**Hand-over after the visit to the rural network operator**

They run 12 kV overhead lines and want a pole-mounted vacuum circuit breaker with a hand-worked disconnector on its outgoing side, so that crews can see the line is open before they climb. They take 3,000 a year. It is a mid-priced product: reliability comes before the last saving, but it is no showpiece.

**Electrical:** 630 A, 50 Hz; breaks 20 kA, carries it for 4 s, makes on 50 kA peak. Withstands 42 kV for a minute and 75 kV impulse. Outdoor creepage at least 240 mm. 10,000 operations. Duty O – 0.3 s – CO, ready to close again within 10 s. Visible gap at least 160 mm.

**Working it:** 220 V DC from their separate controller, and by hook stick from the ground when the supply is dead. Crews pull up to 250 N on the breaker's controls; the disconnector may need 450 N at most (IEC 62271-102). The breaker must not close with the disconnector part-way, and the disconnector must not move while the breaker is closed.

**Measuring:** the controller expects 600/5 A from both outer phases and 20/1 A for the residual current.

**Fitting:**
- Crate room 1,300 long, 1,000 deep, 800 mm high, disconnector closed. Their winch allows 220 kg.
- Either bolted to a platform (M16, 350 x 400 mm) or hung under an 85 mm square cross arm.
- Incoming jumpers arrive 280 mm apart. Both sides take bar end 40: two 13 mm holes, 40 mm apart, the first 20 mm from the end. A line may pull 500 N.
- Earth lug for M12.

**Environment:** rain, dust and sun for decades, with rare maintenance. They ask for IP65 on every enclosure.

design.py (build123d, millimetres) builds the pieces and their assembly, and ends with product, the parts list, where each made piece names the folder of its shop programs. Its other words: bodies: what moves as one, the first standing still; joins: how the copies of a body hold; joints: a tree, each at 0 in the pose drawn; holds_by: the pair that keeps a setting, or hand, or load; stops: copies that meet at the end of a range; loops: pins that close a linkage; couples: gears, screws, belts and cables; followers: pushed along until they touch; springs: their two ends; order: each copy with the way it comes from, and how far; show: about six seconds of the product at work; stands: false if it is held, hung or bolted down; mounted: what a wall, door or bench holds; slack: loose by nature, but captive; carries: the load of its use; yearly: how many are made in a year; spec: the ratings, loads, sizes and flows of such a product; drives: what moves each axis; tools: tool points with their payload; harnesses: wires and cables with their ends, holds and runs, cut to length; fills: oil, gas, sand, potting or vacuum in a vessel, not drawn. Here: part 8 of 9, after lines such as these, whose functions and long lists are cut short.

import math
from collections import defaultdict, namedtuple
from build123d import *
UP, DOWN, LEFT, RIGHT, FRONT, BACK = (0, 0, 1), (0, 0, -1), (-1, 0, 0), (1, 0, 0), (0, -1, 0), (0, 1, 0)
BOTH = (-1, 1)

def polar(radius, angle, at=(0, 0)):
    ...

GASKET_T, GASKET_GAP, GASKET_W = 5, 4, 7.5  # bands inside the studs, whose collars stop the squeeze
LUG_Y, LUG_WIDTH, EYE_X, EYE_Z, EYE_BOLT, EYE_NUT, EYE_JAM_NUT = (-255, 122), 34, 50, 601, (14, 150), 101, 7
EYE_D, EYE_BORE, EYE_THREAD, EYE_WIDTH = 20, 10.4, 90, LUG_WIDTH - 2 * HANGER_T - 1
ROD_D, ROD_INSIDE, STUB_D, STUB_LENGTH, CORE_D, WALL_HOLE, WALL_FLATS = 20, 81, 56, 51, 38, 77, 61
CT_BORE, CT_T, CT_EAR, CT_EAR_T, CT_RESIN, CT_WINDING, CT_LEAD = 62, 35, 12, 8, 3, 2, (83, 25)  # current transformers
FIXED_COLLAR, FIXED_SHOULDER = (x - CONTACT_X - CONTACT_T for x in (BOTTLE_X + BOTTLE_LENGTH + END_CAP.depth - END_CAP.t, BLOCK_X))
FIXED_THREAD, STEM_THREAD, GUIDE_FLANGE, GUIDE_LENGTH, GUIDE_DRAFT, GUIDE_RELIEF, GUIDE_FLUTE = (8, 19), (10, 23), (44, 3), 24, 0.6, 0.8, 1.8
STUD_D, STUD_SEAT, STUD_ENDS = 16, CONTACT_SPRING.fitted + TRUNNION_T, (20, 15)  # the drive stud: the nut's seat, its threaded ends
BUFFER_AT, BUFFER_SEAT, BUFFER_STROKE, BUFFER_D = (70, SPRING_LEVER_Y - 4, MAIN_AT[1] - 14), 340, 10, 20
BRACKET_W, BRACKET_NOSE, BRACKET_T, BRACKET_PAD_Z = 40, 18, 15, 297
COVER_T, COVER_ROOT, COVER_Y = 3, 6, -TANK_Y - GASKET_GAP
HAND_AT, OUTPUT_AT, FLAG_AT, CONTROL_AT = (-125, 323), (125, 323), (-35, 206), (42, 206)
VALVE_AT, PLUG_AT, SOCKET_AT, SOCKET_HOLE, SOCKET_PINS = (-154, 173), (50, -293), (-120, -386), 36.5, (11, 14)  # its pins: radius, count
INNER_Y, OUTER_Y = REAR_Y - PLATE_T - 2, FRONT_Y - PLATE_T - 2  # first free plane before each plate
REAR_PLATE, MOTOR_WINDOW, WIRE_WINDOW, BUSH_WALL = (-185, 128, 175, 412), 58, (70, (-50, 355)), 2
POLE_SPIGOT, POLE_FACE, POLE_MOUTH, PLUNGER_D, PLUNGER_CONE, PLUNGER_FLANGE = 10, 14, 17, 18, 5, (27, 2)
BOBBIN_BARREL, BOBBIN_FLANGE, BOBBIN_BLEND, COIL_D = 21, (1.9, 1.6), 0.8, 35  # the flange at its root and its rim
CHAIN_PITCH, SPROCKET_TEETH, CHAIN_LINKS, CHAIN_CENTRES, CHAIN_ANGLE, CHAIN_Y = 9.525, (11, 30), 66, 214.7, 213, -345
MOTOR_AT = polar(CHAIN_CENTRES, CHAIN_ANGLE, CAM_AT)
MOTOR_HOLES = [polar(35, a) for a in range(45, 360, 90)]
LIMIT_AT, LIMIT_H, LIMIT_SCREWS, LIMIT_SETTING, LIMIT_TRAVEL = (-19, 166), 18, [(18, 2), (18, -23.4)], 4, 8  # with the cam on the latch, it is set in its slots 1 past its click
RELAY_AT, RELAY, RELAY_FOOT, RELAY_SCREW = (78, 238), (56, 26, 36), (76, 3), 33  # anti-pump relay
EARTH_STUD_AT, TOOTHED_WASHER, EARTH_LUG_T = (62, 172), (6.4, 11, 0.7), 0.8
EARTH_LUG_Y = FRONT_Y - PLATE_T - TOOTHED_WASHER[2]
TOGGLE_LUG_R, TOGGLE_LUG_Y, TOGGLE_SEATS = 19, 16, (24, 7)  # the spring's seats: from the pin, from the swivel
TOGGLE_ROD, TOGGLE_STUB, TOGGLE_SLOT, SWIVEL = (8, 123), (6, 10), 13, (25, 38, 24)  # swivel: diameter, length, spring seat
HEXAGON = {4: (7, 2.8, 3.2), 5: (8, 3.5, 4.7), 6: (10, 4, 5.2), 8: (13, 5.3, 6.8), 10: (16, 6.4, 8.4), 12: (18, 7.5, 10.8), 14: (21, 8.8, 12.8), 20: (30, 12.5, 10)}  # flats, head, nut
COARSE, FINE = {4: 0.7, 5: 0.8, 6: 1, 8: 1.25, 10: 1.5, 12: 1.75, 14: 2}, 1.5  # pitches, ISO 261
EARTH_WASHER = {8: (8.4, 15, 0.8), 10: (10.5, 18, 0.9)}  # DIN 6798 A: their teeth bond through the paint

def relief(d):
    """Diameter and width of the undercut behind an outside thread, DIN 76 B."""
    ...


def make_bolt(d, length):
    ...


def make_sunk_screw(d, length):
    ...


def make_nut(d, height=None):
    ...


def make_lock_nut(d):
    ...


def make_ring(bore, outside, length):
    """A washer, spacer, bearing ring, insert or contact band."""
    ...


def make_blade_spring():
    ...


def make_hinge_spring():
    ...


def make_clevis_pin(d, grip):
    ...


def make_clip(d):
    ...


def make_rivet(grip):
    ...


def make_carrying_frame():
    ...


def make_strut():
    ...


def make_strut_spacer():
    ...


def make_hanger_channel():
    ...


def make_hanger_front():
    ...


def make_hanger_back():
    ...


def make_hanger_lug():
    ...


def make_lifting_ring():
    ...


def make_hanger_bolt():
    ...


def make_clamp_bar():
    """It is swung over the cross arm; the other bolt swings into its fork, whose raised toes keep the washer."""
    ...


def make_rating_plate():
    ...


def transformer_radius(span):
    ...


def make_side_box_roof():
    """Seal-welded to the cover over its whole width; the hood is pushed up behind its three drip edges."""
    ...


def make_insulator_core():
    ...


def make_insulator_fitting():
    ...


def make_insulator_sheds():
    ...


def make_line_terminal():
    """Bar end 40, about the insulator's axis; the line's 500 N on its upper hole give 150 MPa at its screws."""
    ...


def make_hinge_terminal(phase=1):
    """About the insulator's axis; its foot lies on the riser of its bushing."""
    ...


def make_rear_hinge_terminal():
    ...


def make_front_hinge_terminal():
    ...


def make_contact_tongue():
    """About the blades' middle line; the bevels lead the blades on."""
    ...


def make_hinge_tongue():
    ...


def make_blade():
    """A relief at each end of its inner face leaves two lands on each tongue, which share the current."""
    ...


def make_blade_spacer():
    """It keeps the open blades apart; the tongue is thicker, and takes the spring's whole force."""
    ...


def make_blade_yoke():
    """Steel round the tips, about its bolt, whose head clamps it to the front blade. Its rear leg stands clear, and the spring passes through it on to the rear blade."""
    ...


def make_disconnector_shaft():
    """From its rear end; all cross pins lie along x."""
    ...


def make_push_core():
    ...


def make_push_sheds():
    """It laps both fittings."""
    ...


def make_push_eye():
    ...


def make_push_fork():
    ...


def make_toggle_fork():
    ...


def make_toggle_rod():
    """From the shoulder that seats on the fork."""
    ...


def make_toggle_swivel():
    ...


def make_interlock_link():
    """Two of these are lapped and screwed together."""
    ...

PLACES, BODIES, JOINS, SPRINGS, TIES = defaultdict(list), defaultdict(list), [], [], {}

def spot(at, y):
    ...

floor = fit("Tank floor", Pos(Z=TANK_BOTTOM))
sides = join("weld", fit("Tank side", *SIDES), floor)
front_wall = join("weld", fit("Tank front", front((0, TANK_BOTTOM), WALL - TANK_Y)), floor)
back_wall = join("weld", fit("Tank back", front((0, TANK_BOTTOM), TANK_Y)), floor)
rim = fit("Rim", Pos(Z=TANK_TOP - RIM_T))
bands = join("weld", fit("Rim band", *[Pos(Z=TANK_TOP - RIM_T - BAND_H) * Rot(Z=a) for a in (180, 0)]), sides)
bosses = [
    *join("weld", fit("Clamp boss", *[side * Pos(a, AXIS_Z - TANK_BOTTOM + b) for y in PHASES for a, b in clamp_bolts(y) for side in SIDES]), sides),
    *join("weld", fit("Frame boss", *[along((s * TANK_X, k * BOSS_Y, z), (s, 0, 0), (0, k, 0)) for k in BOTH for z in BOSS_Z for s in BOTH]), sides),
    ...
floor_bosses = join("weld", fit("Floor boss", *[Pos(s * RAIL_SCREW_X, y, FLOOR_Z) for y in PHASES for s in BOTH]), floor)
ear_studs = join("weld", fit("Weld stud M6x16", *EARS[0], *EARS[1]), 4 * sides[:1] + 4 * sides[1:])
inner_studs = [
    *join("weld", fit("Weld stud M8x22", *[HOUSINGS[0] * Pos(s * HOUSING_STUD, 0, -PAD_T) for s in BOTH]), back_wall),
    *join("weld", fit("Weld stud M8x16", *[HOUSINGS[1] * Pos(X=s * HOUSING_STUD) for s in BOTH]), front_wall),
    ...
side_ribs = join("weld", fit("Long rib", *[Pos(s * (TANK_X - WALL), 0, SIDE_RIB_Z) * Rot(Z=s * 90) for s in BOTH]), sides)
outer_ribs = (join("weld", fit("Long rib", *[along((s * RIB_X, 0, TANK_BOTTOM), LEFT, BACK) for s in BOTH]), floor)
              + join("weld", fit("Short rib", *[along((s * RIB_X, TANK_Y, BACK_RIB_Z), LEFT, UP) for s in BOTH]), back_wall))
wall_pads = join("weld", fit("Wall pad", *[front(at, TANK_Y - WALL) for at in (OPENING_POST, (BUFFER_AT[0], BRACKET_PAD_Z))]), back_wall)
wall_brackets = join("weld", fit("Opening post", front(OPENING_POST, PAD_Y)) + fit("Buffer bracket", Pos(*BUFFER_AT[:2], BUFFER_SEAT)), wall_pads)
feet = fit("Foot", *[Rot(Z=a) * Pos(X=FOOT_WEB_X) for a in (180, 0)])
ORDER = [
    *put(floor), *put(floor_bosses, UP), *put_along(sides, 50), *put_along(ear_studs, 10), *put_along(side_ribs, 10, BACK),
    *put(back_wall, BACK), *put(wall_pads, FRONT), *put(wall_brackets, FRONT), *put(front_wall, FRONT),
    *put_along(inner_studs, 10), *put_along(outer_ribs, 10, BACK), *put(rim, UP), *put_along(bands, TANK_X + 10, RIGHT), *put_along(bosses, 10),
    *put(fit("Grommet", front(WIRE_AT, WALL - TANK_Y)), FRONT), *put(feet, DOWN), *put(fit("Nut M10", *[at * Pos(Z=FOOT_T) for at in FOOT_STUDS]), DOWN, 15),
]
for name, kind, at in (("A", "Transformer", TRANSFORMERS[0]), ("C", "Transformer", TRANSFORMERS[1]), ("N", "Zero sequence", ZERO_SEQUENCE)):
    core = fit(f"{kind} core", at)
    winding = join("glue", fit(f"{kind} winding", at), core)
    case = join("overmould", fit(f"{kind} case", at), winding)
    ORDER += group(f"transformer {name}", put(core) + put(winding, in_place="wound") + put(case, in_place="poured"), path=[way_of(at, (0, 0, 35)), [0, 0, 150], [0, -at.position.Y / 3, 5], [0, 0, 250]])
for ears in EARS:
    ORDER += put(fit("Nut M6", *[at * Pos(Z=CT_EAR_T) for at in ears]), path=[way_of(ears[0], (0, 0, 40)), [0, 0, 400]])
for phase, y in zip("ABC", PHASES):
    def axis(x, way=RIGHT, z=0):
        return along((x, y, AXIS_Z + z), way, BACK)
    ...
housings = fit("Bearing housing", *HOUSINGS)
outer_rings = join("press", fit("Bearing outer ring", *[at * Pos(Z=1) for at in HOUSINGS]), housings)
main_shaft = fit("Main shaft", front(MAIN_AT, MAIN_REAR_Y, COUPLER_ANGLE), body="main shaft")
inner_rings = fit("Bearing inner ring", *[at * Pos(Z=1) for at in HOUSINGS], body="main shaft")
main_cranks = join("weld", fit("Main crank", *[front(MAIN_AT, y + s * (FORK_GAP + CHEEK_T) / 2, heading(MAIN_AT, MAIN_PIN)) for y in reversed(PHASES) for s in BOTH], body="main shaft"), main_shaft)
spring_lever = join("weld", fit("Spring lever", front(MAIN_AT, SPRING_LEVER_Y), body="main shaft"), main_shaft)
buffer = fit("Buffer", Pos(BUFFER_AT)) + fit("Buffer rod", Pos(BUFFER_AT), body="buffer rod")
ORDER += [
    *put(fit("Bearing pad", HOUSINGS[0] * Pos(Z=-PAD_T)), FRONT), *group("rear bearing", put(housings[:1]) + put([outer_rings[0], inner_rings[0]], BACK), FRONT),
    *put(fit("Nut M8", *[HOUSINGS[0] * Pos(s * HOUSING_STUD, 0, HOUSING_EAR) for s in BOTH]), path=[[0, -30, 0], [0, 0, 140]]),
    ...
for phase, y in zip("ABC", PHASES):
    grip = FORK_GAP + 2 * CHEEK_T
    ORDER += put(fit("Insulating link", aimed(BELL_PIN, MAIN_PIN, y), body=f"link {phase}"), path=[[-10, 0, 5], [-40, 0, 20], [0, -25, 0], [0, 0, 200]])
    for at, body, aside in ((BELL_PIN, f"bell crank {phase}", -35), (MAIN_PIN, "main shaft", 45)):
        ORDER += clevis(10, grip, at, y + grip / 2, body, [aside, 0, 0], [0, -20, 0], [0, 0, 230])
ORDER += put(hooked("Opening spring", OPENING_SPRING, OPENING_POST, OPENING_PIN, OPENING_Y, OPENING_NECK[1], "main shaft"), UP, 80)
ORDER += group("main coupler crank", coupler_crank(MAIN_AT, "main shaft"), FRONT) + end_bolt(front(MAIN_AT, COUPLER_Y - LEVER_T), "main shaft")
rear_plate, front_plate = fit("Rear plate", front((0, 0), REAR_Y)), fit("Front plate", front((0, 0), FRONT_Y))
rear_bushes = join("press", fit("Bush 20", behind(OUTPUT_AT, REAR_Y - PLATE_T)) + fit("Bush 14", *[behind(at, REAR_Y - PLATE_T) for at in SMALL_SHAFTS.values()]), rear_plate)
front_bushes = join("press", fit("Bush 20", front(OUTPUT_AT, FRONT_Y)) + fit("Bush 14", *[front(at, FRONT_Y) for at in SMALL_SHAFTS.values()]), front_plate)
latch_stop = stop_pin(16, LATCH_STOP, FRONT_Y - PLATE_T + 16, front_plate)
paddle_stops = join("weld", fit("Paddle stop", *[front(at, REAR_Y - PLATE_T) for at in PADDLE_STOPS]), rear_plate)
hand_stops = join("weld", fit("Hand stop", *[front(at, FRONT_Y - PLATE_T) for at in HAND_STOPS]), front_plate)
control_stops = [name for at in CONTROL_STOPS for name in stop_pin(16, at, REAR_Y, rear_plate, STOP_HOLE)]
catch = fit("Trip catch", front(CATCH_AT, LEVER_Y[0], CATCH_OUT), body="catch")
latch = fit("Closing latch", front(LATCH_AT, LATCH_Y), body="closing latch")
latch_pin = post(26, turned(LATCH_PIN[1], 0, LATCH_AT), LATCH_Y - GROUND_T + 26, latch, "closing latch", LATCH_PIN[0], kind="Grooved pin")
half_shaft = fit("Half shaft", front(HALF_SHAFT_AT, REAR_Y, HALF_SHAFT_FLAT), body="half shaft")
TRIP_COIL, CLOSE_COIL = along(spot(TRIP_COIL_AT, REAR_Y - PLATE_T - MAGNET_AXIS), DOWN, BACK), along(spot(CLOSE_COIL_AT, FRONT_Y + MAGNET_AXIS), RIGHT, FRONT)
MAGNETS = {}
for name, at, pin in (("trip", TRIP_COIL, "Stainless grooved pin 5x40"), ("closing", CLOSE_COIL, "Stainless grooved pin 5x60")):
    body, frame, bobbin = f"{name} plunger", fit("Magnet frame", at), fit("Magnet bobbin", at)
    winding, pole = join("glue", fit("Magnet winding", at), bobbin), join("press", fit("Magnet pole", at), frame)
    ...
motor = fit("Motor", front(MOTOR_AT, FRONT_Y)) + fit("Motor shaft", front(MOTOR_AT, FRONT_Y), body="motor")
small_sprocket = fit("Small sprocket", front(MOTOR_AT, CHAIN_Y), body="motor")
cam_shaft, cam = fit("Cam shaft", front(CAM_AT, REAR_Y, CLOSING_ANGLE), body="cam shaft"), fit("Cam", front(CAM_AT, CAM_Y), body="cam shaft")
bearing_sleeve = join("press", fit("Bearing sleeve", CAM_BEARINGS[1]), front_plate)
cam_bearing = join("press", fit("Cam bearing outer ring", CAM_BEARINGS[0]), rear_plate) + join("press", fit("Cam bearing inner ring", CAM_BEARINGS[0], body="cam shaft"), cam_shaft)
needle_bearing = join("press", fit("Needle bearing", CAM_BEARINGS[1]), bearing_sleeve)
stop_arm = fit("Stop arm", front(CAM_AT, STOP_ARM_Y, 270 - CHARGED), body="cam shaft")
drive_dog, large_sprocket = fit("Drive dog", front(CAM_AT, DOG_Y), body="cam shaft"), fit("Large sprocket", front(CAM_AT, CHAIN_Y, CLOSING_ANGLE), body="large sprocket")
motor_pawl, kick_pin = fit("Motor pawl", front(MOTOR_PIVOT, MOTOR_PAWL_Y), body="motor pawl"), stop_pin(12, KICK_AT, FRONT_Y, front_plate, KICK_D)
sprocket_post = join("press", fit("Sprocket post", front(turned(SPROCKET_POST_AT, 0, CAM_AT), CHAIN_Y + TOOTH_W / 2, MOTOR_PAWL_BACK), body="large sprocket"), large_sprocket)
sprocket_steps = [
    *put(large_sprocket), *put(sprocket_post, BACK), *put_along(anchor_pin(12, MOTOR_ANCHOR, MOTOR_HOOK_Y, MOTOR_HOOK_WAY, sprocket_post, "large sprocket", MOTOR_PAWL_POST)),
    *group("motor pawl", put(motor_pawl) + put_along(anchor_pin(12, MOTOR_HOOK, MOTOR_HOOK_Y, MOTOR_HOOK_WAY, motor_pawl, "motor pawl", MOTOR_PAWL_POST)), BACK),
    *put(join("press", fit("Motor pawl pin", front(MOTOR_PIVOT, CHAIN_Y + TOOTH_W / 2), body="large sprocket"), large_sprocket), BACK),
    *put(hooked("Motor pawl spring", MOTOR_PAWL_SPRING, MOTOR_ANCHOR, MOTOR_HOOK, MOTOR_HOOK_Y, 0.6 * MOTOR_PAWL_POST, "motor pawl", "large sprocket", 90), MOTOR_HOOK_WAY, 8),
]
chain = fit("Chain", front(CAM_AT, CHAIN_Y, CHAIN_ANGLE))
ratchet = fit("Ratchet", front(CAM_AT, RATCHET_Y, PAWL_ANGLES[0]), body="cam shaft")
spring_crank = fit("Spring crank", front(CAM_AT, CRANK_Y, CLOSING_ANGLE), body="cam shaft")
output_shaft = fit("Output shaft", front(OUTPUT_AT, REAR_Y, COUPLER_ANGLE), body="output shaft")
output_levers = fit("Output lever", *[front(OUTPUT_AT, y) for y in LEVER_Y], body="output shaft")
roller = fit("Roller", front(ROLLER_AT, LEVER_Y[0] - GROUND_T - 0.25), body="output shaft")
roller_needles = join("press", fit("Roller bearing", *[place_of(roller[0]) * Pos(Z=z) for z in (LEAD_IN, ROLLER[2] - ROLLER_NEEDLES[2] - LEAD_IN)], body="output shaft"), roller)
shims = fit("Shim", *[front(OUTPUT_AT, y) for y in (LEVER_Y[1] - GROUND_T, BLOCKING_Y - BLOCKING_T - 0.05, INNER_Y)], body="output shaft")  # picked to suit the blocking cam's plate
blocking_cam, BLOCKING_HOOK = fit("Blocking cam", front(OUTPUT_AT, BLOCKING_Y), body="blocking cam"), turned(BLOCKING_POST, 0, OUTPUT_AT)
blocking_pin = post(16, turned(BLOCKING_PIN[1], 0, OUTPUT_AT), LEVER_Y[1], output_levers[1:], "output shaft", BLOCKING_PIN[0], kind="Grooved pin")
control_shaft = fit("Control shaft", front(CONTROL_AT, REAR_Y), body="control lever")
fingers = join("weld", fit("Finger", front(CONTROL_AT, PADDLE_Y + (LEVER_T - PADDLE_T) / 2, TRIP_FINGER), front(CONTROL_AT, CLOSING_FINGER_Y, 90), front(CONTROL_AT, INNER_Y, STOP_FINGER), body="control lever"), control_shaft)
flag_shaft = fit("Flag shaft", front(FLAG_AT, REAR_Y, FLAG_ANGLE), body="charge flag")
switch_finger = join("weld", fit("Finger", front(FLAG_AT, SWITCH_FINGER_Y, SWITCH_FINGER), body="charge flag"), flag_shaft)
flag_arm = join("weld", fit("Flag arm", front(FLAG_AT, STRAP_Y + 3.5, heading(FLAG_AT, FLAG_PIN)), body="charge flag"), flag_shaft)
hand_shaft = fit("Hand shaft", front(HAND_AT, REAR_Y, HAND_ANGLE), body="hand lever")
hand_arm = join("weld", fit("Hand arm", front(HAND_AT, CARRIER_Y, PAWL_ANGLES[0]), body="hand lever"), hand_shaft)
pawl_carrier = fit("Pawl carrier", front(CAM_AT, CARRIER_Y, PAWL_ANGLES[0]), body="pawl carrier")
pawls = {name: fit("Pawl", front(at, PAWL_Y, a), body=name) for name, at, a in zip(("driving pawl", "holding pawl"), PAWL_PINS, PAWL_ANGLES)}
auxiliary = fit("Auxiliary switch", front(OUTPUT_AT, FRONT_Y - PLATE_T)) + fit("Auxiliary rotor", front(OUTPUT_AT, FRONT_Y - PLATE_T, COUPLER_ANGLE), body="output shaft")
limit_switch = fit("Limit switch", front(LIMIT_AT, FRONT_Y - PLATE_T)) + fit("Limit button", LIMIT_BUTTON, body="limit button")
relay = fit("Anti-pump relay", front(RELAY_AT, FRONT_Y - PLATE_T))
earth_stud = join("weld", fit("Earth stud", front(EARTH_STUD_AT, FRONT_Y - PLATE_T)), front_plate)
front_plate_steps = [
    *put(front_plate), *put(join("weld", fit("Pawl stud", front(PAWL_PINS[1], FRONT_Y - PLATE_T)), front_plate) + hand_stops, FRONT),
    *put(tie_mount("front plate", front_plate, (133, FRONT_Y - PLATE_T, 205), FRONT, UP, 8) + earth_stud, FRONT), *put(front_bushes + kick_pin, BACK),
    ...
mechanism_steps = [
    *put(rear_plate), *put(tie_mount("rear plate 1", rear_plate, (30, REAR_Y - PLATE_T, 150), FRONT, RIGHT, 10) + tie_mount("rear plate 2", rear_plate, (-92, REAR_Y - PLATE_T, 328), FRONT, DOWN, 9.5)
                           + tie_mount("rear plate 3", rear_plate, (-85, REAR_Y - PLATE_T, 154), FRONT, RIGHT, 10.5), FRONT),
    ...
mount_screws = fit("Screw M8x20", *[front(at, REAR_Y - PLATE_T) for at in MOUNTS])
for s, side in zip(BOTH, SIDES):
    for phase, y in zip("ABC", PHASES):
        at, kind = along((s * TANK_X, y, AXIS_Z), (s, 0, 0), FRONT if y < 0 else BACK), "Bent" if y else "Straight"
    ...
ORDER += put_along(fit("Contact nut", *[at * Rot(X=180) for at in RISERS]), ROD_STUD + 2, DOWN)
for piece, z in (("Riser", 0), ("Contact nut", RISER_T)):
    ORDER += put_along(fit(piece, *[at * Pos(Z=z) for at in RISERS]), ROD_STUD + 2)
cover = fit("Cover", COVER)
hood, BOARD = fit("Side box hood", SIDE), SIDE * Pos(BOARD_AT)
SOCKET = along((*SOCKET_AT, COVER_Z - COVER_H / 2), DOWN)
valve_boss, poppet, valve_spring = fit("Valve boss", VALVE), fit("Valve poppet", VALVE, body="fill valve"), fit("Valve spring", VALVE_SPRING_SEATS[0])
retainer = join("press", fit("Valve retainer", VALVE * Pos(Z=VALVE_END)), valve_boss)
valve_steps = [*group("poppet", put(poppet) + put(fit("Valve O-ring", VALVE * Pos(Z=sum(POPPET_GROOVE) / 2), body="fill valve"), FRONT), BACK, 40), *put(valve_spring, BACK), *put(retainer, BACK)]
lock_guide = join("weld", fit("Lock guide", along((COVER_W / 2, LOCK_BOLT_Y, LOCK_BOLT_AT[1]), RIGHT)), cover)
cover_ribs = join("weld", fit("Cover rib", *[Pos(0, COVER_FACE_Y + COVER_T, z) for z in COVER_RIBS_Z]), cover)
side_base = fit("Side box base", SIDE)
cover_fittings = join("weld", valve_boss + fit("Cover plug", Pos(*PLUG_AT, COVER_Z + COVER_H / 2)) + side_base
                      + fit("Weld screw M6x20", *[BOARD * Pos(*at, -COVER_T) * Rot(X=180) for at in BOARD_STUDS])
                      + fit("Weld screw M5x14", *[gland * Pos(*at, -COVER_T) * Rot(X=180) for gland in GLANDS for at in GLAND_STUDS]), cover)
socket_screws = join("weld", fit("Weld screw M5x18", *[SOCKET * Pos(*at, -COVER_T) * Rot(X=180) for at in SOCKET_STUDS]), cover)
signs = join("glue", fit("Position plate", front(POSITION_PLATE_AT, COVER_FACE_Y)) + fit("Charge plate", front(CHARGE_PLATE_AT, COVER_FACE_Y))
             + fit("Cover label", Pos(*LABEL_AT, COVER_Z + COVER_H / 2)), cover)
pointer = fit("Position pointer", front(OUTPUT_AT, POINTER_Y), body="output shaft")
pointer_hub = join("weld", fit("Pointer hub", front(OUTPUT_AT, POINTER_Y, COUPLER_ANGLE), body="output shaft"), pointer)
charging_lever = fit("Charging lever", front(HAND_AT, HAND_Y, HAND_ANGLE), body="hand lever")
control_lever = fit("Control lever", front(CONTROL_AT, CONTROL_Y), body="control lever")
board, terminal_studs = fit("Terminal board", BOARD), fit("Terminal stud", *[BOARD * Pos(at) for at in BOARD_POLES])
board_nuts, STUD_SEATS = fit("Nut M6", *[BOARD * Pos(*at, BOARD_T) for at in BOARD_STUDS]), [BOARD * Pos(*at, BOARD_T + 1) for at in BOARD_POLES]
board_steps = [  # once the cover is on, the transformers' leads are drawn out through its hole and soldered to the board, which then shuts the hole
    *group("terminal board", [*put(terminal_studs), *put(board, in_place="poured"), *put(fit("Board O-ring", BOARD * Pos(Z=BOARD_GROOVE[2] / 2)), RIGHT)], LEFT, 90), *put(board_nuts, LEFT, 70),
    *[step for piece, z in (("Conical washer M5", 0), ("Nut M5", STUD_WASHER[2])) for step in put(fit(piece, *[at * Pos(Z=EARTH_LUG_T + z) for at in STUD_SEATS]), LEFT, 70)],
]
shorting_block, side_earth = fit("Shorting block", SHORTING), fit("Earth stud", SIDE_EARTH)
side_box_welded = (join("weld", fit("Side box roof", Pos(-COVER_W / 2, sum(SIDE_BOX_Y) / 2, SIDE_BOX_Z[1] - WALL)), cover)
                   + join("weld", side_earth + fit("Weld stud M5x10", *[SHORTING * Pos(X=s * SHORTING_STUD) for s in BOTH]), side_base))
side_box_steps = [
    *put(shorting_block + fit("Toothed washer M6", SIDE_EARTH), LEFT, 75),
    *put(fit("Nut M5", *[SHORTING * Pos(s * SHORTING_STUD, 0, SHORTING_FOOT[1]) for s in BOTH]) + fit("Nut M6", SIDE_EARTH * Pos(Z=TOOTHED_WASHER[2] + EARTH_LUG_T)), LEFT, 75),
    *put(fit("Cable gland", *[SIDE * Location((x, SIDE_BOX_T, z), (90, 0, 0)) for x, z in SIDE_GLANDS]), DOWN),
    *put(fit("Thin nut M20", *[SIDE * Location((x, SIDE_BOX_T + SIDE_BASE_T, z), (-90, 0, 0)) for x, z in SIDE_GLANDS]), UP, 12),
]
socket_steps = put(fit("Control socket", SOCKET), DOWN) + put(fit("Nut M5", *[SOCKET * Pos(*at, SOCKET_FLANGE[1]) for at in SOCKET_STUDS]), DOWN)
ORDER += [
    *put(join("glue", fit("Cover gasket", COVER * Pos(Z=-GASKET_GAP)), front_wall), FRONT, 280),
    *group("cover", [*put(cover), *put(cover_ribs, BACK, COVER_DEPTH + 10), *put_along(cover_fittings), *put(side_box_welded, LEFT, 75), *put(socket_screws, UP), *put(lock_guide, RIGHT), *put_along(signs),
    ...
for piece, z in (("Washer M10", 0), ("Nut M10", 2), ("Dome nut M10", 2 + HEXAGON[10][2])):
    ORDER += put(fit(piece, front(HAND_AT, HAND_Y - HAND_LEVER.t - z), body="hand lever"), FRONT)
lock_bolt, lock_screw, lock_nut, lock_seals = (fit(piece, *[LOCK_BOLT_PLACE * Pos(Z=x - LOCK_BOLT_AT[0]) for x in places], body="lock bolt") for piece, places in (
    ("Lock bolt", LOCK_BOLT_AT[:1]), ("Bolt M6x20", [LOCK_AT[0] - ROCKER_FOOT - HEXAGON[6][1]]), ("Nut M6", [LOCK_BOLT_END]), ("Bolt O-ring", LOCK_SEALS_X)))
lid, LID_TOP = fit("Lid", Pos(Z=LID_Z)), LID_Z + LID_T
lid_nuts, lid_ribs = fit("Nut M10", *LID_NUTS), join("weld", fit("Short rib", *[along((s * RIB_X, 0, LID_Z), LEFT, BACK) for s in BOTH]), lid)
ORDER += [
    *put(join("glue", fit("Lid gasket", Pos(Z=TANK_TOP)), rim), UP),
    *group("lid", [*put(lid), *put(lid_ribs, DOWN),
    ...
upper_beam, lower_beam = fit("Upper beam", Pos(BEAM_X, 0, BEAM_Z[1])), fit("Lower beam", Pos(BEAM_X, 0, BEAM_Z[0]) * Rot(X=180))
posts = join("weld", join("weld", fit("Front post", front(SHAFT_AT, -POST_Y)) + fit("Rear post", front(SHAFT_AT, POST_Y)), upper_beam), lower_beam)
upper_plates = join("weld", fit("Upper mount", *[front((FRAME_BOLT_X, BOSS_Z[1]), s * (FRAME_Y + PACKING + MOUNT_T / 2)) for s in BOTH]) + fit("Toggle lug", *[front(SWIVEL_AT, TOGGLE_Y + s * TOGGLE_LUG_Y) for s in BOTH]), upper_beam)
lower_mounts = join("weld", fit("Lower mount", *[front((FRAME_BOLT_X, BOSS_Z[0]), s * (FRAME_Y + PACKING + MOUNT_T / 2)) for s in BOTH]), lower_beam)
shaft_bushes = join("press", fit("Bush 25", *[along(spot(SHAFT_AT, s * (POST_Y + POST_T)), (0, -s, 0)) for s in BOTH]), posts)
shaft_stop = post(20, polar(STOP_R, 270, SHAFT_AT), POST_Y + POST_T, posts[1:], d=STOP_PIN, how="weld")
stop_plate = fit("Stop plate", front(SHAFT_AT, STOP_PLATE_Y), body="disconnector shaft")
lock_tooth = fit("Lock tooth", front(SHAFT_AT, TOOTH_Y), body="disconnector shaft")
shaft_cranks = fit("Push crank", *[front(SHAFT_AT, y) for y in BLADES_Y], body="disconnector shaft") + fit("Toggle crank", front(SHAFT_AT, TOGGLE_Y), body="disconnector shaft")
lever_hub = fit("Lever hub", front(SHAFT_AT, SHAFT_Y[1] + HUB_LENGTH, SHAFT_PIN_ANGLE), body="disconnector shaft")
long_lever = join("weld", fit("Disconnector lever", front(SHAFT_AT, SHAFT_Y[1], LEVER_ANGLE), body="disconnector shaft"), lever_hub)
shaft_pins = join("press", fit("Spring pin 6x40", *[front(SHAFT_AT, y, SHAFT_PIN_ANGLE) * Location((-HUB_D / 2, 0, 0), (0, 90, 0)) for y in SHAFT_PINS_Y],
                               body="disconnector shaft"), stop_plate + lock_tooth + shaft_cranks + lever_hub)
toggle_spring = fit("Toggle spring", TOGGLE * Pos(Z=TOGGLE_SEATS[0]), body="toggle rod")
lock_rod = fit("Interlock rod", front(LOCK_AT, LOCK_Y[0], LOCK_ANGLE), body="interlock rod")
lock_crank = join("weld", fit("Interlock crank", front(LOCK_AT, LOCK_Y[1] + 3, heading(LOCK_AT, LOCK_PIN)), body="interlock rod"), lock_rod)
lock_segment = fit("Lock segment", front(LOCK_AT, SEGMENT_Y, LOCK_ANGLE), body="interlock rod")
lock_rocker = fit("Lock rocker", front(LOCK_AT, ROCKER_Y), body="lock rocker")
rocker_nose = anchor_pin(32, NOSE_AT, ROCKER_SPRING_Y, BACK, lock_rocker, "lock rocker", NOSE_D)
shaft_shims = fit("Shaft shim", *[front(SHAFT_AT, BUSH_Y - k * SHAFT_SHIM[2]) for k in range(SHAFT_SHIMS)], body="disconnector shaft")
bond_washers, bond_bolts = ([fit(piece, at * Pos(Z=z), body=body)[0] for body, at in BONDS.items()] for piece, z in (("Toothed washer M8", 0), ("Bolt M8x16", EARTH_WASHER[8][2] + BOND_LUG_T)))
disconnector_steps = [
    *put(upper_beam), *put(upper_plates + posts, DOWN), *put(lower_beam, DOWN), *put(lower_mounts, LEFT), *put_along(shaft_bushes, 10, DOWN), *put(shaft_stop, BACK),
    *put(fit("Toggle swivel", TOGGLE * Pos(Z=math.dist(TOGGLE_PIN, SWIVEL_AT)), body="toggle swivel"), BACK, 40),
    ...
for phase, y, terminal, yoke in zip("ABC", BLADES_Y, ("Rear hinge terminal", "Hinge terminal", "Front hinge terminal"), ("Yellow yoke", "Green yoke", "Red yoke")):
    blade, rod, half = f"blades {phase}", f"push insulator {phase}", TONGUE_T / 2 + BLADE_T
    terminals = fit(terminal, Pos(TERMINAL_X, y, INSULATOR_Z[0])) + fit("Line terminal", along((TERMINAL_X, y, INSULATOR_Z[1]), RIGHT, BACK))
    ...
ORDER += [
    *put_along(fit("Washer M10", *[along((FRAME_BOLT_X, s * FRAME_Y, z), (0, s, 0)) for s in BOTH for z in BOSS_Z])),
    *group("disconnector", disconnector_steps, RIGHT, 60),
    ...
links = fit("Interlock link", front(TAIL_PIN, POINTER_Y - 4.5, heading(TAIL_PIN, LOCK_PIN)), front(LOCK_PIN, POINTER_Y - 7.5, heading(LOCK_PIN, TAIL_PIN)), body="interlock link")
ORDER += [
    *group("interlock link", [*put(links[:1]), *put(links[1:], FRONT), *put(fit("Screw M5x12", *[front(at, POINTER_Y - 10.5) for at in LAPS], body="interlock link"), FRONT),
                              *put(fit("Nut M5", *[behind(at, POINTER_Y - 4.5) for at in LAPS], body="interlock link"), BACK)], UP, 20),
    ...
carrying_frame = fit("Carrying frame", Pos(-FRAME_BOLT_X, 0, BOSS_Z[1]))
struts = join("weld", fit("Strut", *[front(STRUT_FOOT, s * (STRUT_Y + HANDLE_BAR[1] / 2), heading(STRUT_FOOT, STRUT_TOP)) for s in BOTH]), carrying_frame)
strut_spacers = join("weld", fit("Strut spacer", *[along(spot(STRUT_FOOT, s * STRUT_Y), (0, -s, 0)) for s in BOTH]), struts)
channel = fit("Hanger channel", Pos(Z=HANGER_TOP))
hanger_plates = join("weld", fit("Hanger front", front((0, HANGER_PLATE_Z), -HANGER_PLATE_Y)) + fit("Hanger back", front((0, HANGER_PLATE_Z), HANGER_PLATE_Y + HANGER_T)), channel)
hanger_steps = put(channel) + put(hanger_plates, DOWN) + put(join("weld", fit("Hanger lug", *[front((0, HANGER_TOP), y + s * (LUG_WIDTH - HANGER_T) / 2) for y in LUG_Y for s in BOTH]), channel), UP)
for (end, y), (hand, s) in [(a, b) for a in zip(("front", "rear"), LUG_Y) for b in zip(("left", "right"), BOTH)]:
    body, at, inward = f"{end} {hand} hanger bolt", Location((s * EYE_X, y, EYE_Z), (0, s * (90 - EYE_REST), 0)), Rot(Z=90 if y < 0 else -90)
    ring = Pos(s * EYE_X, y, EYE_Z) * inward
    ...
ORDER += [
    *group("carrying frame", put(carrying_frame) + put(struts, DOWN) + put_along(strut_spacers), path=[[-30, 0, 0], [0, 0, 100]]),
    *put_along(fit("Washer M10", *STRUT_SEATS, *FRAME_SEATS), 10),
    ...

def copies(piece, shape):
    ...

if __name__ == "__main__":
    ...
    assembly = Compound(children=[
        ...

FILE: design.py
        *copies("Toothed washer M8", make_ring(*EARTH_WASHER[8])),  # Toothed washer M8
        *copies("Toothed washer M10", make_ring(*EARTH_WASHER[10])),  # Toothed washer M10
        *copies("Toggle swivel", make_toggle_swivel()),  # Toggle swivel
        *copies("Toggle fork", make_toggle_fork()),  # Toggle fork
        *copies("Toggle rod", make_toggle_rod()),  # Toggle rod
        *copies("Disconnector shaft", make_disconnector_shaft()),  # Disconnector shaft
        *copies("Clevis pin 10x24", make_clevis_pin(10, 24)),  # Clevis pin 10x24
        *copies("E-clip 10", make_clip(12)),  # E-clip 10
        *copies("Rear hinge terminal", make_rear_hinge_terminal()),  # Rear hinge terminal
        *copies("Line terminal", make_line_terminal()),  # Line terminal
        *copies("Hinge tongue", make_hinge_tongue()),  # Hinge tongue
        *copies("Contact tongue", make_contact_tongue()),  # Contact tongue
        *copies("Insulator core", make_insulator_core()),  # Insulator core
        *copies("Insulator fitting", make_insulator_fitting()),  # Insulator fitting
        *copies("Insulator sheds", make_insulator_sheds()),  # Insulator sheds
        *copies("Blade", make_blade()),  # Blade
        *copies("Push core", make_push_core()),  # Push core
        *copies("Push eye", make_push_eye()),  # Push eye
        *copies("Push fork", make_push_fork()),  # Push fork
        *copies("Push sheds", make_push_sheds()),  # Push sheds
        *copies("Bolt M8x65", make_bolt(8, 65)),  # Bolt M8x65
        *copies("Sunk screw M6x20", make_sunk_screw(6, 20)),  # Sunk screw M6x20
        *copies("Hinge spring", make_hinge_spring()),  # Hinge spring
        *copies("Clevis pin 10x29", make_clevis_pin(10, 29)),  # Clevis pin 10x29
        *copies("Blade spring", make_blade_spring()),  # Blade spring
        *copies("Washer M8", make_ring(8.4, 16, 1.6)),  # Washer M8
        *copies("Lock nut M8", make_lock_nut(8)),  # Lock nut M8
        *copies("Blade spacer", make_blade_spacer()),  # Blade spacer
        *copies("Yellow yoke", make_blade_yoke()),  # Yellow yoke
        *copies("Hinge terminal", make_hinge_terminal()),  # Hinge terminal
        *copies("Green yoke", make_blade_yoke()),  # Green yoke
        *copies("Front hinge terminal", make_front_hinge_terminal()),  # Front hinge terminal
        *copies("Red yoke", make_blade_yoke()),  # Red yoke
        *copies("Bolt M12x35", make_bolt(12, 35)),  # Bolt M12x35
        *copies("Conical washer M12", make_ring(13, 29, 3)),  # Conical washer M12
        *copies("Nut M12", make_nut(12)),  # Nut M12
        *copies("Washer M12", make_ring(13, 24, 2.5)),  # Washer M12
        *copies("Bolt M12x20", make_bolt(12, 20)),  # Bolt M12x20
        *copies("Bolt M5x12", make_bolt(5, 12)),  # Bolt M5x12
        *copies("Interlock link", make_interlock_link()),  # Interlock link
        *copies("Rivet 2.5x6.5", make_rivet(6.5)),  # Rivet 2.5x6.5
        *copies("Carrying frame", make_carrying_frame()),  # Carrying frame
        *copies("Strut", make_strut()),  # Strut
        *copies("Strut spacer", make_strut_spacer()),  # Strut spacer
        *copies("Hanger channel", make_hanger_channel()),  # Hanger channel
        *copies("Hanger front", make_hanger_front()),  # Hanger front
        *copies("Hanger back", make_hanger_back()),  # Hanger back
        *copies("Hanger lug", make_hanger_lug()),  # Hanger lug
        *copies("Hanger bolt", make_hanger_bolt()),  # Hanger bolt
        *copies("Lifting ring", make_lifting_ring()),  # Lifting ring
        *copies("Clamp bar", make_clamp_bar()),  # Clamp bar
        *copies("Lock nut M10", make_lock_nut(10)),  # Lock nut M10
        *copies("Washer M14", make_ring(15, 28, 2.5)),  # Washer M14
        *copies("Spring washer M14", make_ring(14.2, 24, 3)),  # Spring washer M14
        *copies("Thin nut M14", make_nut(14, EYE_JAM_NUT)),  # Thin nut M14
        *copies("Nut M14", make_nut(14)),  # Nut M14
        *copies("Rating plate", make_rating_plate()),  # Rating plate
        *copies("Side box roof", make_side_box_roof()),  # Side box roof
    ])

GREY, ZINC, STEEL, STAINLESS, RESIN, SILICONE = "#747a83 paint", "zinc steel", "steel", "stainless steel 304", "#5c616b plastic", "#50545d rubber"
RED, GREEN, YELLOW = "#b5202a paint", "#14876a paint", "#d9a521 paint"
MADE = [  # material, finish, pieces
    ("mild steel S235", GREY, ["Tank floor", "Tank front", "Tank back", "Rim", "Clamp boss", "Frame boss", "Hanger boss", "Mechanism boss", "Floor boss", "Buffer bracket",
                               "Wall pad", "Valve boss", "Cover plug", "Side box base", "Relief ring", "Lid catch", "Carrying frame", "Strut", "Strut spacer", "Upper beam", "Lower beam",
                               "Front post", "Rear post", "Upper mount", "Lower mount", "Toggle lug", "Push crank", "Toggle crank", "Lock tooth", "Stop plate"]),
    ("mild steel S235", "#93979c paint", ["Disconnector lever", "Lever hub"]),
    ("mild steel S235", "black paint", ["Foot"]),
    ("structural steel S355", GREY, ["Opening post", "Rim band", "Lid", "Short rib", "Long rib", "Cover rib"]),
    ("steel DC01", GREY, ["Cover", "Side box hood", "Side box roof"]),
    ("stainless steel 304", GREY, ["Earth boss", "Shaft gland", "Lock guide", "Disconnector shaft"]),  # their masked faces stand in the rain
    ("stainless steel 304", GREY, ["Tank side", "Bushing clamp"]),  # no magnetic ring round a single phase
    ("mild steel S235", ZINC, ["Hanger channel", "Hanger front", "Hanger back", "Hanger lug", "Lifting ring", "Pole rail", "Pillar", "Shaft spacer",
                               "Insulator fitting", "Push eye", "Push fork", "Toggle fork", "Toggle swivel", "Bearing pad", "Magnet frame"]),
    ("mild steel S235", "nickel", ["Magnet pole", "Magnet plunger", "Finger", "Flag arm"]),
    ("structural steel S355", ZINC, ["Main crank", "Spring lever", "Bell crank", "Pivot cheek", "Thrust plate", "Coupler", "Hand link", "Pawl carrier", "Pawl stud",
                                     "Rear plate", "Front plate", "Hand stop", "Paddle stop", "Strap", "Hanger bolt", "Clamp bar", "Sprocket post", "Lock rocker", "Blocking cam"]),
    ("structural steel S355", "nickel", ["Hand arm", "Spring crank"]),
    ("steel C45", "blackened steel", ["Large sprocket", "Small sprocket", "Trunnion", "Drive stud", "Bearing sleeve"]),
    ("steel C45", ZINC, ["Closing post"]),
    ("alloy steel 42CrMo4", "nickel", ["Output shaft", "Hand shaft", "Control shaft", "Latch stud", "Crank pin", "Motor pawl pin"]),
    ("alloy steel 42CrMo4", ZINC, ["Main shaft", "Coupler crank"]),
    ("stainless steel 304", STAINLESS, ["Charging lever", "Control lever"]),
    ("case-hardening steel 16MnCr5", "blackened steel", ["Cam shaft", "Cam", "Stop arm", "Output lever", "Roller", "Trip catch", "Closing latch", "Half shaft", "Ratchet", "Pawl", "Drive dog", "Motor pawl"]),
    ("stainless steel 304", STAINLESS, ["Flag shaft", "Interlock rod", "Interlock crank", "Interlock link",
                                        "End cap", "Bellows shield", "Toggle rod", "Blade spring", "Hinge spring", "Valve spring", "Rocker spring"]),
    ("spring steel", "black paint", ["Toggle spring"]),
    ("stainless steel 316L", STAINLESS, ["Bellows"]),
    ("spring steel", "blackened steel", ["Contact spring", "Opening spring", "Closing spring", "Latch spring", "Reset spring", "Return spring", "Magnet spring", "Blocking spring", "Motor pawl spring"]),
    ("mild steel S235", YELLOW, ["Position pointer", "Charge pointer"]),
    ("structural steel S355", YELLOW, ["Pointer hub"]),
    ("aluminium 6061-T6", "aluminium", ["Lock segment"]),  # light, as it turns 1.6 times as fast as the breaker
    ("aluminium A380", "aluminium", ["Bearing housing"]),
    ("aluminium 5052-H32", "aluminium", ["Rating plate", "Cover label"]),
    ("aluminium 5052-H32", RED, ["Position plate"]),
    ("aluminium 5052-H32", GREEN, ["Charge plate"]),
    ("bronze CuSn12", "bronze", ["Eccentric", "Spring sheave"]),
    ("copper ETP", "tin", ["Straight conductor", "Bent conductor", "Straight stud conductor", "Bent stud conductor", "Riser"]),
    ("copper CuCr1Zr", "silver", ["Line terminal"]),  # aged as sold, and never heated
    ("copper ETP", "silver", ["Blade", "Contact tongue", "Hinge tongue", "Hinge terminal", "Rear hinge terminal", "Front hinge terminal", "Fixed block", "Link block", "Stem clamp"]),
    ("copper ETP", "copper", ["Blade spacer"]),
    ("copper OFHC", "copper", ["Vapour shield"]),
    ("copper OFHC", "silver", ["Fixed stem", "Moving stem"]),
    ("copper-chromium contact", "copper", ["Contact", "Mirrored contact"]),
    ("copper winding", "copper", ["Transformer winding", "Zero sequence winding", "Magnet winding"]),
    ("grain-oriented electrical steel", "#2f5d8c paint", ["Transformer core", "Zero sequence core"]),
    ("ceramic Al2O3", "white plastic", ["Envelope"]),
    ("PA6", "white plastic", ["Stem guide"]),
    ("PBT-GF30 V0", "black plastic", ["Magnet bobbin"]),
    ("cast epoxy", RESIN, ["Straight bushing", "Bent bushing", "Insulator core"]),
    ("cast epoxy", "#7a3524 plastic", ["Transformer case", "Zero sequence case", "Terminal board"]),
    ("brass C360", "brass", ["Terminal stud", "Trip striker", "Closing striker", "Valve poppet", "Valve retainer", "Plunger guide", "Lock bolt", "Thrust collar"]),
    ("SMC", "#8c3a28 plastic", ["Insulating box", "Insulating link"]),
    ("pultruded GRP", "#b9b77a plastic", ["Push core"]),
    ("silicone HTV", SILICONE, ["Bushing sheds", "Insulator sheds", "Push sheds"]),
    ("rubber EPDM", "black rubber", ["Lid gasket", "Cover gasket"]),
]
COLOURED = [  # one shape in several finishes: folder, material, pieces
    ("tag", "aluminium 5052-H32", {"Red tag": RED, "Green tag": GREEN, "Yellow tag": YELLOW}),
    ("blade_yoke", "steel DC01", {"Red yoke": "#d8604c paint", "Green yoke": "#5cb562 paint", "Yellow yoke": YELLOW}),
]
STANDARDS = {"Bolt": "ISO4017", "Screw": "ISO4762", "Sunk screw": "ISO10642", "Nut": "ISO4032", "Lock nut": "ISO7040", "Dome nut": "DIN1587", "Washer": "ISO7089", "Pin": "ISO2338", "E-clip": "DIN6799", "Rivet": "RIVET"}
SMALL_PARTS = {"Clevis pin": ("grooved clevis pin", "steel"), "Grooved pin": ("grooved pin ISO 8741", "steel"), "Anchor pin": ("grooved pin with neck DIN 1469 C", "steel"),
               "Hardened pin": ("hardened and ground dowel pin ISO 8734 A", "steel"), "Spring pin": ("coiled spring pin ISO 8750", "spring steel"), "Wide washer": ("large washer ISO 7093", "steel"),
               "Stainless grooved pin": ("non-magnetic grooved pin ISO 8740 A1", "stainless steel 304"), "Toothed washer": ("toothed lock washer DIN 6798 A", "spring steel"),
               "Contact washer": ("toothed conical earthing washer NF E 25-511", "spring steel"),
               "Conical washer": ("conical spring washer DIN 6796", "spring steel"), "Spring washer": ("spring washer DIN 127 B", "spring steel")}


def thread(male, d, start, end, pitch=None):
    start, end = ([0, 0, p] if isinstance(p, (int, float)) else list(p) for p in (start, end))
    return {"male": male, "d": d, "pitch": pitch or COARSE[d], "from": start, "to": end}


def unit(name, material, finish, grams=None, *threads):
    return {"bought": name, "material": material, "finish": finish, **({"grams": grams} if grams else {}), **({"threads": list(threads)} if threads else {})}


def standard(piece):
    kind, _, size = piece.rpartition(" ")
    if kind in ("Weld stud", "Collar stud"):
        d, length = map(int, size[1:].split("x"))
        collar = kind == "Collar stud"
        return unit(f"weld stud {size}" + " with collar" * collar, "steel", STEEL, None, thread(True, d, GASKET_GAP * collar, length))
    if kind == "Weld screw":
        d, length = map(int, size[1:].split("x"))
        return unit(f"weld screw DIN 34817 {size} with ring projection", "steel", STEEL, None, thread(True, d, -COVER_T, -length))
    if kind == "Bush":
        return unit(f"flanged bronze bush {size} x {int(size) + 2 * BUSH_WALL}", "bronze", "brass")
    if kind in SMALL_PARTS:
        name, material = SMALL_PARTS[kind]
        return unit(f"{name} {size}", material, STAINLESS if material == STAINLESS else ZINC)
    return {"bought": f"{STANDARDS[kind]} {size}"}


MOTOR, FLANGED_BEARING = "permanent-magnet gear motor 220 V DC 60 W, 15 N m at 20 rpm", "flanged ball bearing F6904, 20 x 37 x 9"
MAIN_BEARING = "self-aligning barrel roller bearing DIN 635 20204, 20 x 47 x 14"
BUFFER, AUXILIARY, LIMIT = "hydraulic buffer M20 x 1.5, stroke 10", "rotary auxiliary switch 4 NO 4 NC 220 V 10 A, hollow shaft", "two-pole plunger limit switch with blow-out magnet 250 V DC 3 A"
PIECES = {
    **{piece: {"folder": piece.lower().replace(" ", "_"), "material": material, "finish": finish} for material, finish, pieces in MADE for piece in pieces},
    **{piece: {"folder": folder, "material": material, "finish": finish} for folder, material, pieces in COLOURED for piece, finish in pieces.items()},
    "Motor": unit(MOTOR, "steel", "black paint", 1350, *[thread(False, 5, (*at, 0), (*at, -12)) for at in MOTOR_HOLES]),
    "Motor shaft": unit(MOTOR, "steel", STEEL, 50),
    "Buffer": unit(BUFFER, "steel", "blackened steel", 120, thread(True, 20, 0, -70, 1.5)),
    "Buffer rod": unit(BUFFER, "steel", "chrome", 22),
    "Auxiliary switch": unit(AUXILIARY, "PA6", "black plastic", 150),
    "Auxiliary rotor": unit(AUXILIARY, "PA6", "white plastic", 15),
    "Limit switch": unit(LIMIT, "bakelite", "black plastic", 28),
    "Limit button": unit(LIMIT, "steel", STEEL, 2),
    "Chain": unit(f"roller chain 06B-1, {CHAIN_LINKS} links", "steel", "blackened steel", 260),
    "Shim": unit("shim ring DIN 988 20 x 28 x 0.5", "steel", STEEL),
    "Shaft shim": unit("shim ring DIN 988 25 x 35 x 1", "stainless steel 304", STAINLESS),
    "Needle bearing": unit("drawn cup needle bearing HK2210, 22 x 28 x 10", "steel", STEEL, 13),
    "Roller bearing": unit("drawn cup needle bearing HK1212, 12 x 18 x 12", "steel", STEEL, 9),
    "Anti-pump relay": unit("self-holding anti-pump relay 220 V DC 5 A, with screw terminals", "PA6", "grey plastic", 70),
    "Shorting block": unit("current transformer shorting terminal block, 6 ways and earth, 600 V 30 A", "PA6", "black plastic", 110),
    "Earth stud": unit("coppered earth weld stud M6x12", "steel", "copper", None, thread(True, 6, 0, 12)),
    "Cam bearing outer ring": unit(FLANGED_BEARING, "steel", STEEL, 28),
    "Cam bearing inner ring": unit(FLANGED_BEARING, "steel", STEEL, 14),
    "Bearing outer ring": unit(MAIN_BEARING, "steel", STEEL, 80),
    "Bearing inner ring": unit(MAIN_BEARING, "steel", STEEL, 34),
    "Support ring": unit("support ring DIN 988 S 20 x 28 x 2", "steel", STEEL),

    "Contact band": unit("louvred contact band for a 20 rod, 800 A", "beryllium copper", "silver", 4),
    "Flexible link": unit("flexible link of 60 copper leaves 40 x 0.1 with welded ends", "copper", "copper", 300),
    "Box insert": unit("knurled moulding insert M8 x 14", "brass", "brass", None, thread(False, 8, 0, 14)),
    "Control socket": unit("gas-tight flanged socket, 14 pins, 500 V 10 A, with face seal", "aluminium", ZINC, 180),
    "Low screw M8x25": unit("low-head socket screw DIN 7984 M8x25", "steel", ZINC, None, thread(True, 8, 0, -25)),
    "Cable gland": unit("cable gland M20 x 1.5 with long thread and sealing membrane", "PA6", "#b9b0a0 plastic", 14, thread(True, 20, 0, -15, 1.5)),
    "Valve O-ring": {"bought": "ORING 5x1.5"},
    "Screw plug": unit("screw plug DIN 908 M12 x 1.5 with bonded seal", "stainless steel 304", STAINLESS, 20, thread(True, 12, 0, -10, 1.5)),
    "Bursting disc": unit("bursting disc DN50, 1 bar, with sealing rim", "stainless steel 316", STAINLESS, 90),
    "Nut cap": unit("weather cap for nut M10", "HDPE", "#9096a0 plastic", 6),
    "Thin nut M14": {"bought": "ISO4035 M14"},
    "Thin nut M20": {"bought": "ISO4035 M20x1.5"},
    "Contact nut": unit("tinned brass contact nut M20 x 1.5 with flange 44", "brass", "tin", None, thread(False, ROD_D, 0, HEXAGON[ROD_D][2], FINE)),
    "Bushing O-ring": {"bought": "ORING 94x5"},
    "Tie mount": unit("weld-on cable tie mount 36 x 10", "steel", ZINC),
    "Grommet": unit("grommet for a 40 hole in 3 sheet", "rubber EPDM", "black rubber"),
    "Board O-ring": {"bought": "ORING 67x3"},
    "Desiccant": unit("molecular sieve cartridge, 350 g, in a perforated can", "aluminium", "aluminium", 400),
    "Shaft O-ring": {"bought": "ORING 13.5x2.5"},
    "Gland O-ring": {"bought": "ORING 34x2.5"},
    "Bolt O-ring": {"bought": "ORING 7x1.5"},
    "Gland bush": unit("PTFE-lined bronze plain bush 14 x 16 x 10", "bronze", "bronze"),
}
PIECES |= {piece: standard(piece) for piece in PLACES if piece not in PIECES}
THREADS = {  # where two made pieces screw together, or the pitch is fine
    "Fixed stem": [thread(False, FIXED_THREAD[0], FIXED_SHOULDER, FIXED_SHOULDER - FIXED_THREAD[1])],
    "Moving stem": [thread(False, STEM_THREAD[0], 0, STEM_THREAD[1])],
    "Drive stud": [thread(True, STEM_THREAD[0], seat + way * relief(STEM_THREAD[0])[1], seat + way * long) for seat, way, long in zip((0, STUD_SEAT), BOTH, STUD_ENDS)],
    "Hanger bolt": [thread(True, EYE_BOLT[0], EYE_BOLT[1] - EYE_THREAD, EYE_BOLT[1])],
    "Buffer bracket": [thread(False, BUFFER_D, 0, -BRACKET_T, FINE)],
    "Toggle rod": [thread(True, TOGGLE_STUB[0], -relief(TOGGLE_STUB[0])[1], -TOGGLE_STUB[1])],
    "Toggle fork": [thread(False, TOGGLE_STUB[0], TOGGLE_SEATS[0], TOGGLE_SLOT)],
}
for piece, threads in THREADS.items():
    PIECES[piece]["threads"] = threads


def hinge(body, at, y, on="frame", name=None, **more):
    return {"name": name or body, "type": "hinge", "on": on, "moves": body, "at": spot(at, y), "axis": FRONT, **more}


def slide(body, at, way, on="frame", **more):
    return {"name": body, "type": "slide", "on": on, "moves": body, "at": list(at), "axis": way, **more}


def loop(a, b, at, y, **more):
    return {"between": [a, b], "at": spot(at, y), "axis": FRONT, **more}


def follower(joint, toward, *between):
    return {"joint": joint, "between": list(between), "toward": toward}


def wire_end(on, by, at, out, **more):
    return {"on": on, "by": by, "at": list(at), "out": out, **more}


def secondary(winding, place, span=0):
    return wire_end(winding, "lead", (place * Pos(*polar(transformer_radius(span) - CT_RESIN, CT_LEAD[0]), CT_LEAD[1])).position, UP, row=BACK, pitch=3.2)


# Supplies. All come from the controller, which stands apart and holds the fuses.
#   220 V DC 0.5 A, socket 1 and 2: limit switch and charging motor; the switch changes over and shorts the motor, which brakes it; by then its pawl is out;
#     socket 9 reports the spring not charged
#   220 V DC 2.5 A for 0.04 s, socket 3 and 4: break contact of the anti-pump relay, the limit switch's "charged" contact, auxiliary break contact and closing coil;
#     an auxiliary make contact picks the relay up, and it holds itself for as long as the command lasts
#   220 V DC 2.5 A for 0.04 s, socket 5 and 6: auxiliary make contact and trip coil
#   dry contact, socket 7 and 8: breaker closed
#   protective earth, socket 10: stud on the front plate; toothed washers bond lid, cover and disconnector to the tank, a flexible lead the disconnector's shaft
#   5 A from each phase transformer and 1 A from the zero-sequence one: unbroken leads to the terminal board, on to the shorting block, which earths each S2, then out through the glands of the side box
THIN, THICK = "0.75 mm2 600 V", "1.5 mm2 600 V"
CONTROL_PLUG = (-130, -278, 154)  # where the socket's lead parts from the mechanism, in reach once the cover is drawn 100 forward
SOCKET_WIRES = [("MOTOR+", "red", 0.5), ("MOTOR-", "blue", 0.5), ("CLOSE+", "brown", 2.5), ("CLOSE-", "blue", 2.5), ("TRIP+", "black", 2.5), ("TRIP-", "blue", 2.5),
                ("COMMON", "white", 0.1), ("CLOSED", "white", 0.1), ("MOTOR", "grey", 0.1), ("PE", "green-yellow", 0)]
SOCKET_HARNESS = {
    "name": "Socket lead",
    "after": "@cover",
    "ends": {
        "socket": wire_end("Control socket-1", "solder", (SOCKET * Pos(Z=-14)).position, UP,
                           pins={str(k + 1): list((SOCKET * Pos(*polar(SOCKET_PINS[0], k * 360 / SOCKET_PINS[1]), -14)).position) for k in range(len(SOCKET_WIRES))}),
        "plug": {"by": "Mini-Fit 2x5", "at": CONTROL_PLUG, "out": LEFT, "row": BACK, "mates": "Control.plug"},
    },
    "runs": [{"via": ["socket", 280, [-125, -386, 185], [-160, -395, 200], [-172, -370, 150], [-178, -310, 148], "plug"], "cover": "braid"}],
    "wires": [[net, f"socket.{k + 1}", f"plug.{k + 1}", f"{THIN} {colour}", amps] for k, (net, colour, amps) in enumerate(SOCKET_WIRES)],
}
CONTROL_HARNESS = {
    "name": "Control",
    "after": mount_screws[0],
    "ends": {
        "plug": {"by": "Mini-Fit 2x5", "at": CONTROL_PLUG, "out": RIGHT, "row": BACK, "mates": "Socket lead.plug"},
        "motor": wire_end(motor[0], "lead", (MOTOR_AT[0] + 27, INNER_Y - 8, MOTOR_AT[1]), RIGHT, row=BACK, pitch=3),
        "limit": wire_end(limit_switch[0], "screw", (LIMIT_AT[0] + 24, OUTER_Y - 9, LIMIT_AT[1] - 12), RIGHT, row=UP, pitch=8),
        "close": wire_end(MAGNETS["closing"]["winding"], "lead", (CLOSE_COIL * Pos(0, COIL_D / 2, -POLE_FACE)).position, DOWN, row=RIGHT, pitch=3),
        "trip": wire_end(MAGNETS["trip"]["winding"], "lead", (TRIP_COIL * Pos(0, COIL_D / 2, -POLE_FACE)).position, RIGHT, row=UP, pitch=3),
        "earth": wire_end(earth_stud[0], "ring M6", spot(EARTH_STUD_AT, EARTH_LUG_Y), RIGHT, row=FRONT),
        "aux": wire_end(auxiliary[0], "screw", (OUTPUT_AT[0] + 13, OUTER_Y - 30, OUTPUT_AT[1] - 21), DOWN, row=FRONT, pitch=7),
        "relay": wire_end(relay[0], "screw", (RELAY_AT[0], OUTER_Y - 22, RELAY_AT[1] - RELAY[1] / 2), DOWN, row=RIGHT, pitch=7),
    },
    "holds": {
        "motor branch": {"at": [-35, -275, 152], "along": RIGHT},
        "coil branch": {"at": [110, -290, 145], "along": FRONT},
        "switch branch": {"at": [110, -345, 143], "along": FRONT},
        **{name: TIES[name] for name in ("rear plate 1", "rear plate 3", "front plate")},
    },
    "runs": [
        ["plug", 38, "rear plate 3", 52, "motor branch", 68, "rear plate 1", 90, "coil branch", 57, "switch branch", 70, "front plate", 105, "aux"],
        ["motor branch", 100, [-60, -278, 190], "motor"],
        ["motor branch", 105, [0, -300, 180], "close"],
        ["coil branch", 150, [150, -285, 150], [180, -280, 190], "trip"],
        ["switch branch", 110, "limit"],
        ["switch branch", 65, "earth"],
        ["switch branch", 90, "relay"],
    ],
    "wires": [
        ["MOTOR+", "plug.1", "limit.1", f"{THIN} red", 0.5], ["MOTOR", "limit.2", "motor.1", f"{THIN} red", 0.5], ["MOTOR-", "motor.2", "limit.3", f"{THIN} blue", 0.5],
        ["MOTOR-", "limit.3", "plug.2", f"{THIN} blue", 0.5], ["MOTOR", "limit.2", "plug.9", f"{THIN} grey", 0.1],
        ["CLOSE+", "plug.3", "relay.1", f"{THIN} brown", 2.5], ["CLOSE 1", "relay.2", "limit.4", f"{THIN} brown", 2.5], ["CLOSE 2", "limit.5", "aux.1", f"{THIN} brown", 2.5],
        ["CLOSE 3", "aux.2", "close.1", f"{THIN} brown", 2.5], ["CLOSE-", "close.2", "relay.5", f"{THIN} blue", 2.5], ["CLOSE-", "relay.6", "plug.4", f"{THIN} blue", 2.5],
        ["CLOSE+", "relay.3", "aux.7", f"{THIN} orange", 0.1], ["PUMP", "aux.8", "relay.4", f"{THIN} orange", 0.1],
        ["TRIP+", "plug.5", "aux.3", f"{THIN} black", 2.5], ["TRIP", "aux.4", "trip.1", f"{THIN} black", 2.5], ["TRIP-", "trip.2", "plug.6", f"{THIN} blue", 2.5],
        ["COMMON", "plug.7", "aux.5", f"{THIN} white", 0.1], ["CLOSED", "aux.6", "plug.8", f"{THIN} white", 0.1],
        ["PE", "plug.10", "earth.1", f"{THIN} green-yellow", 0],
    ],
}
SECONDARIES = {"A": ("yellow", 5), "C": ("red", 5), "N": ("black", 1)}
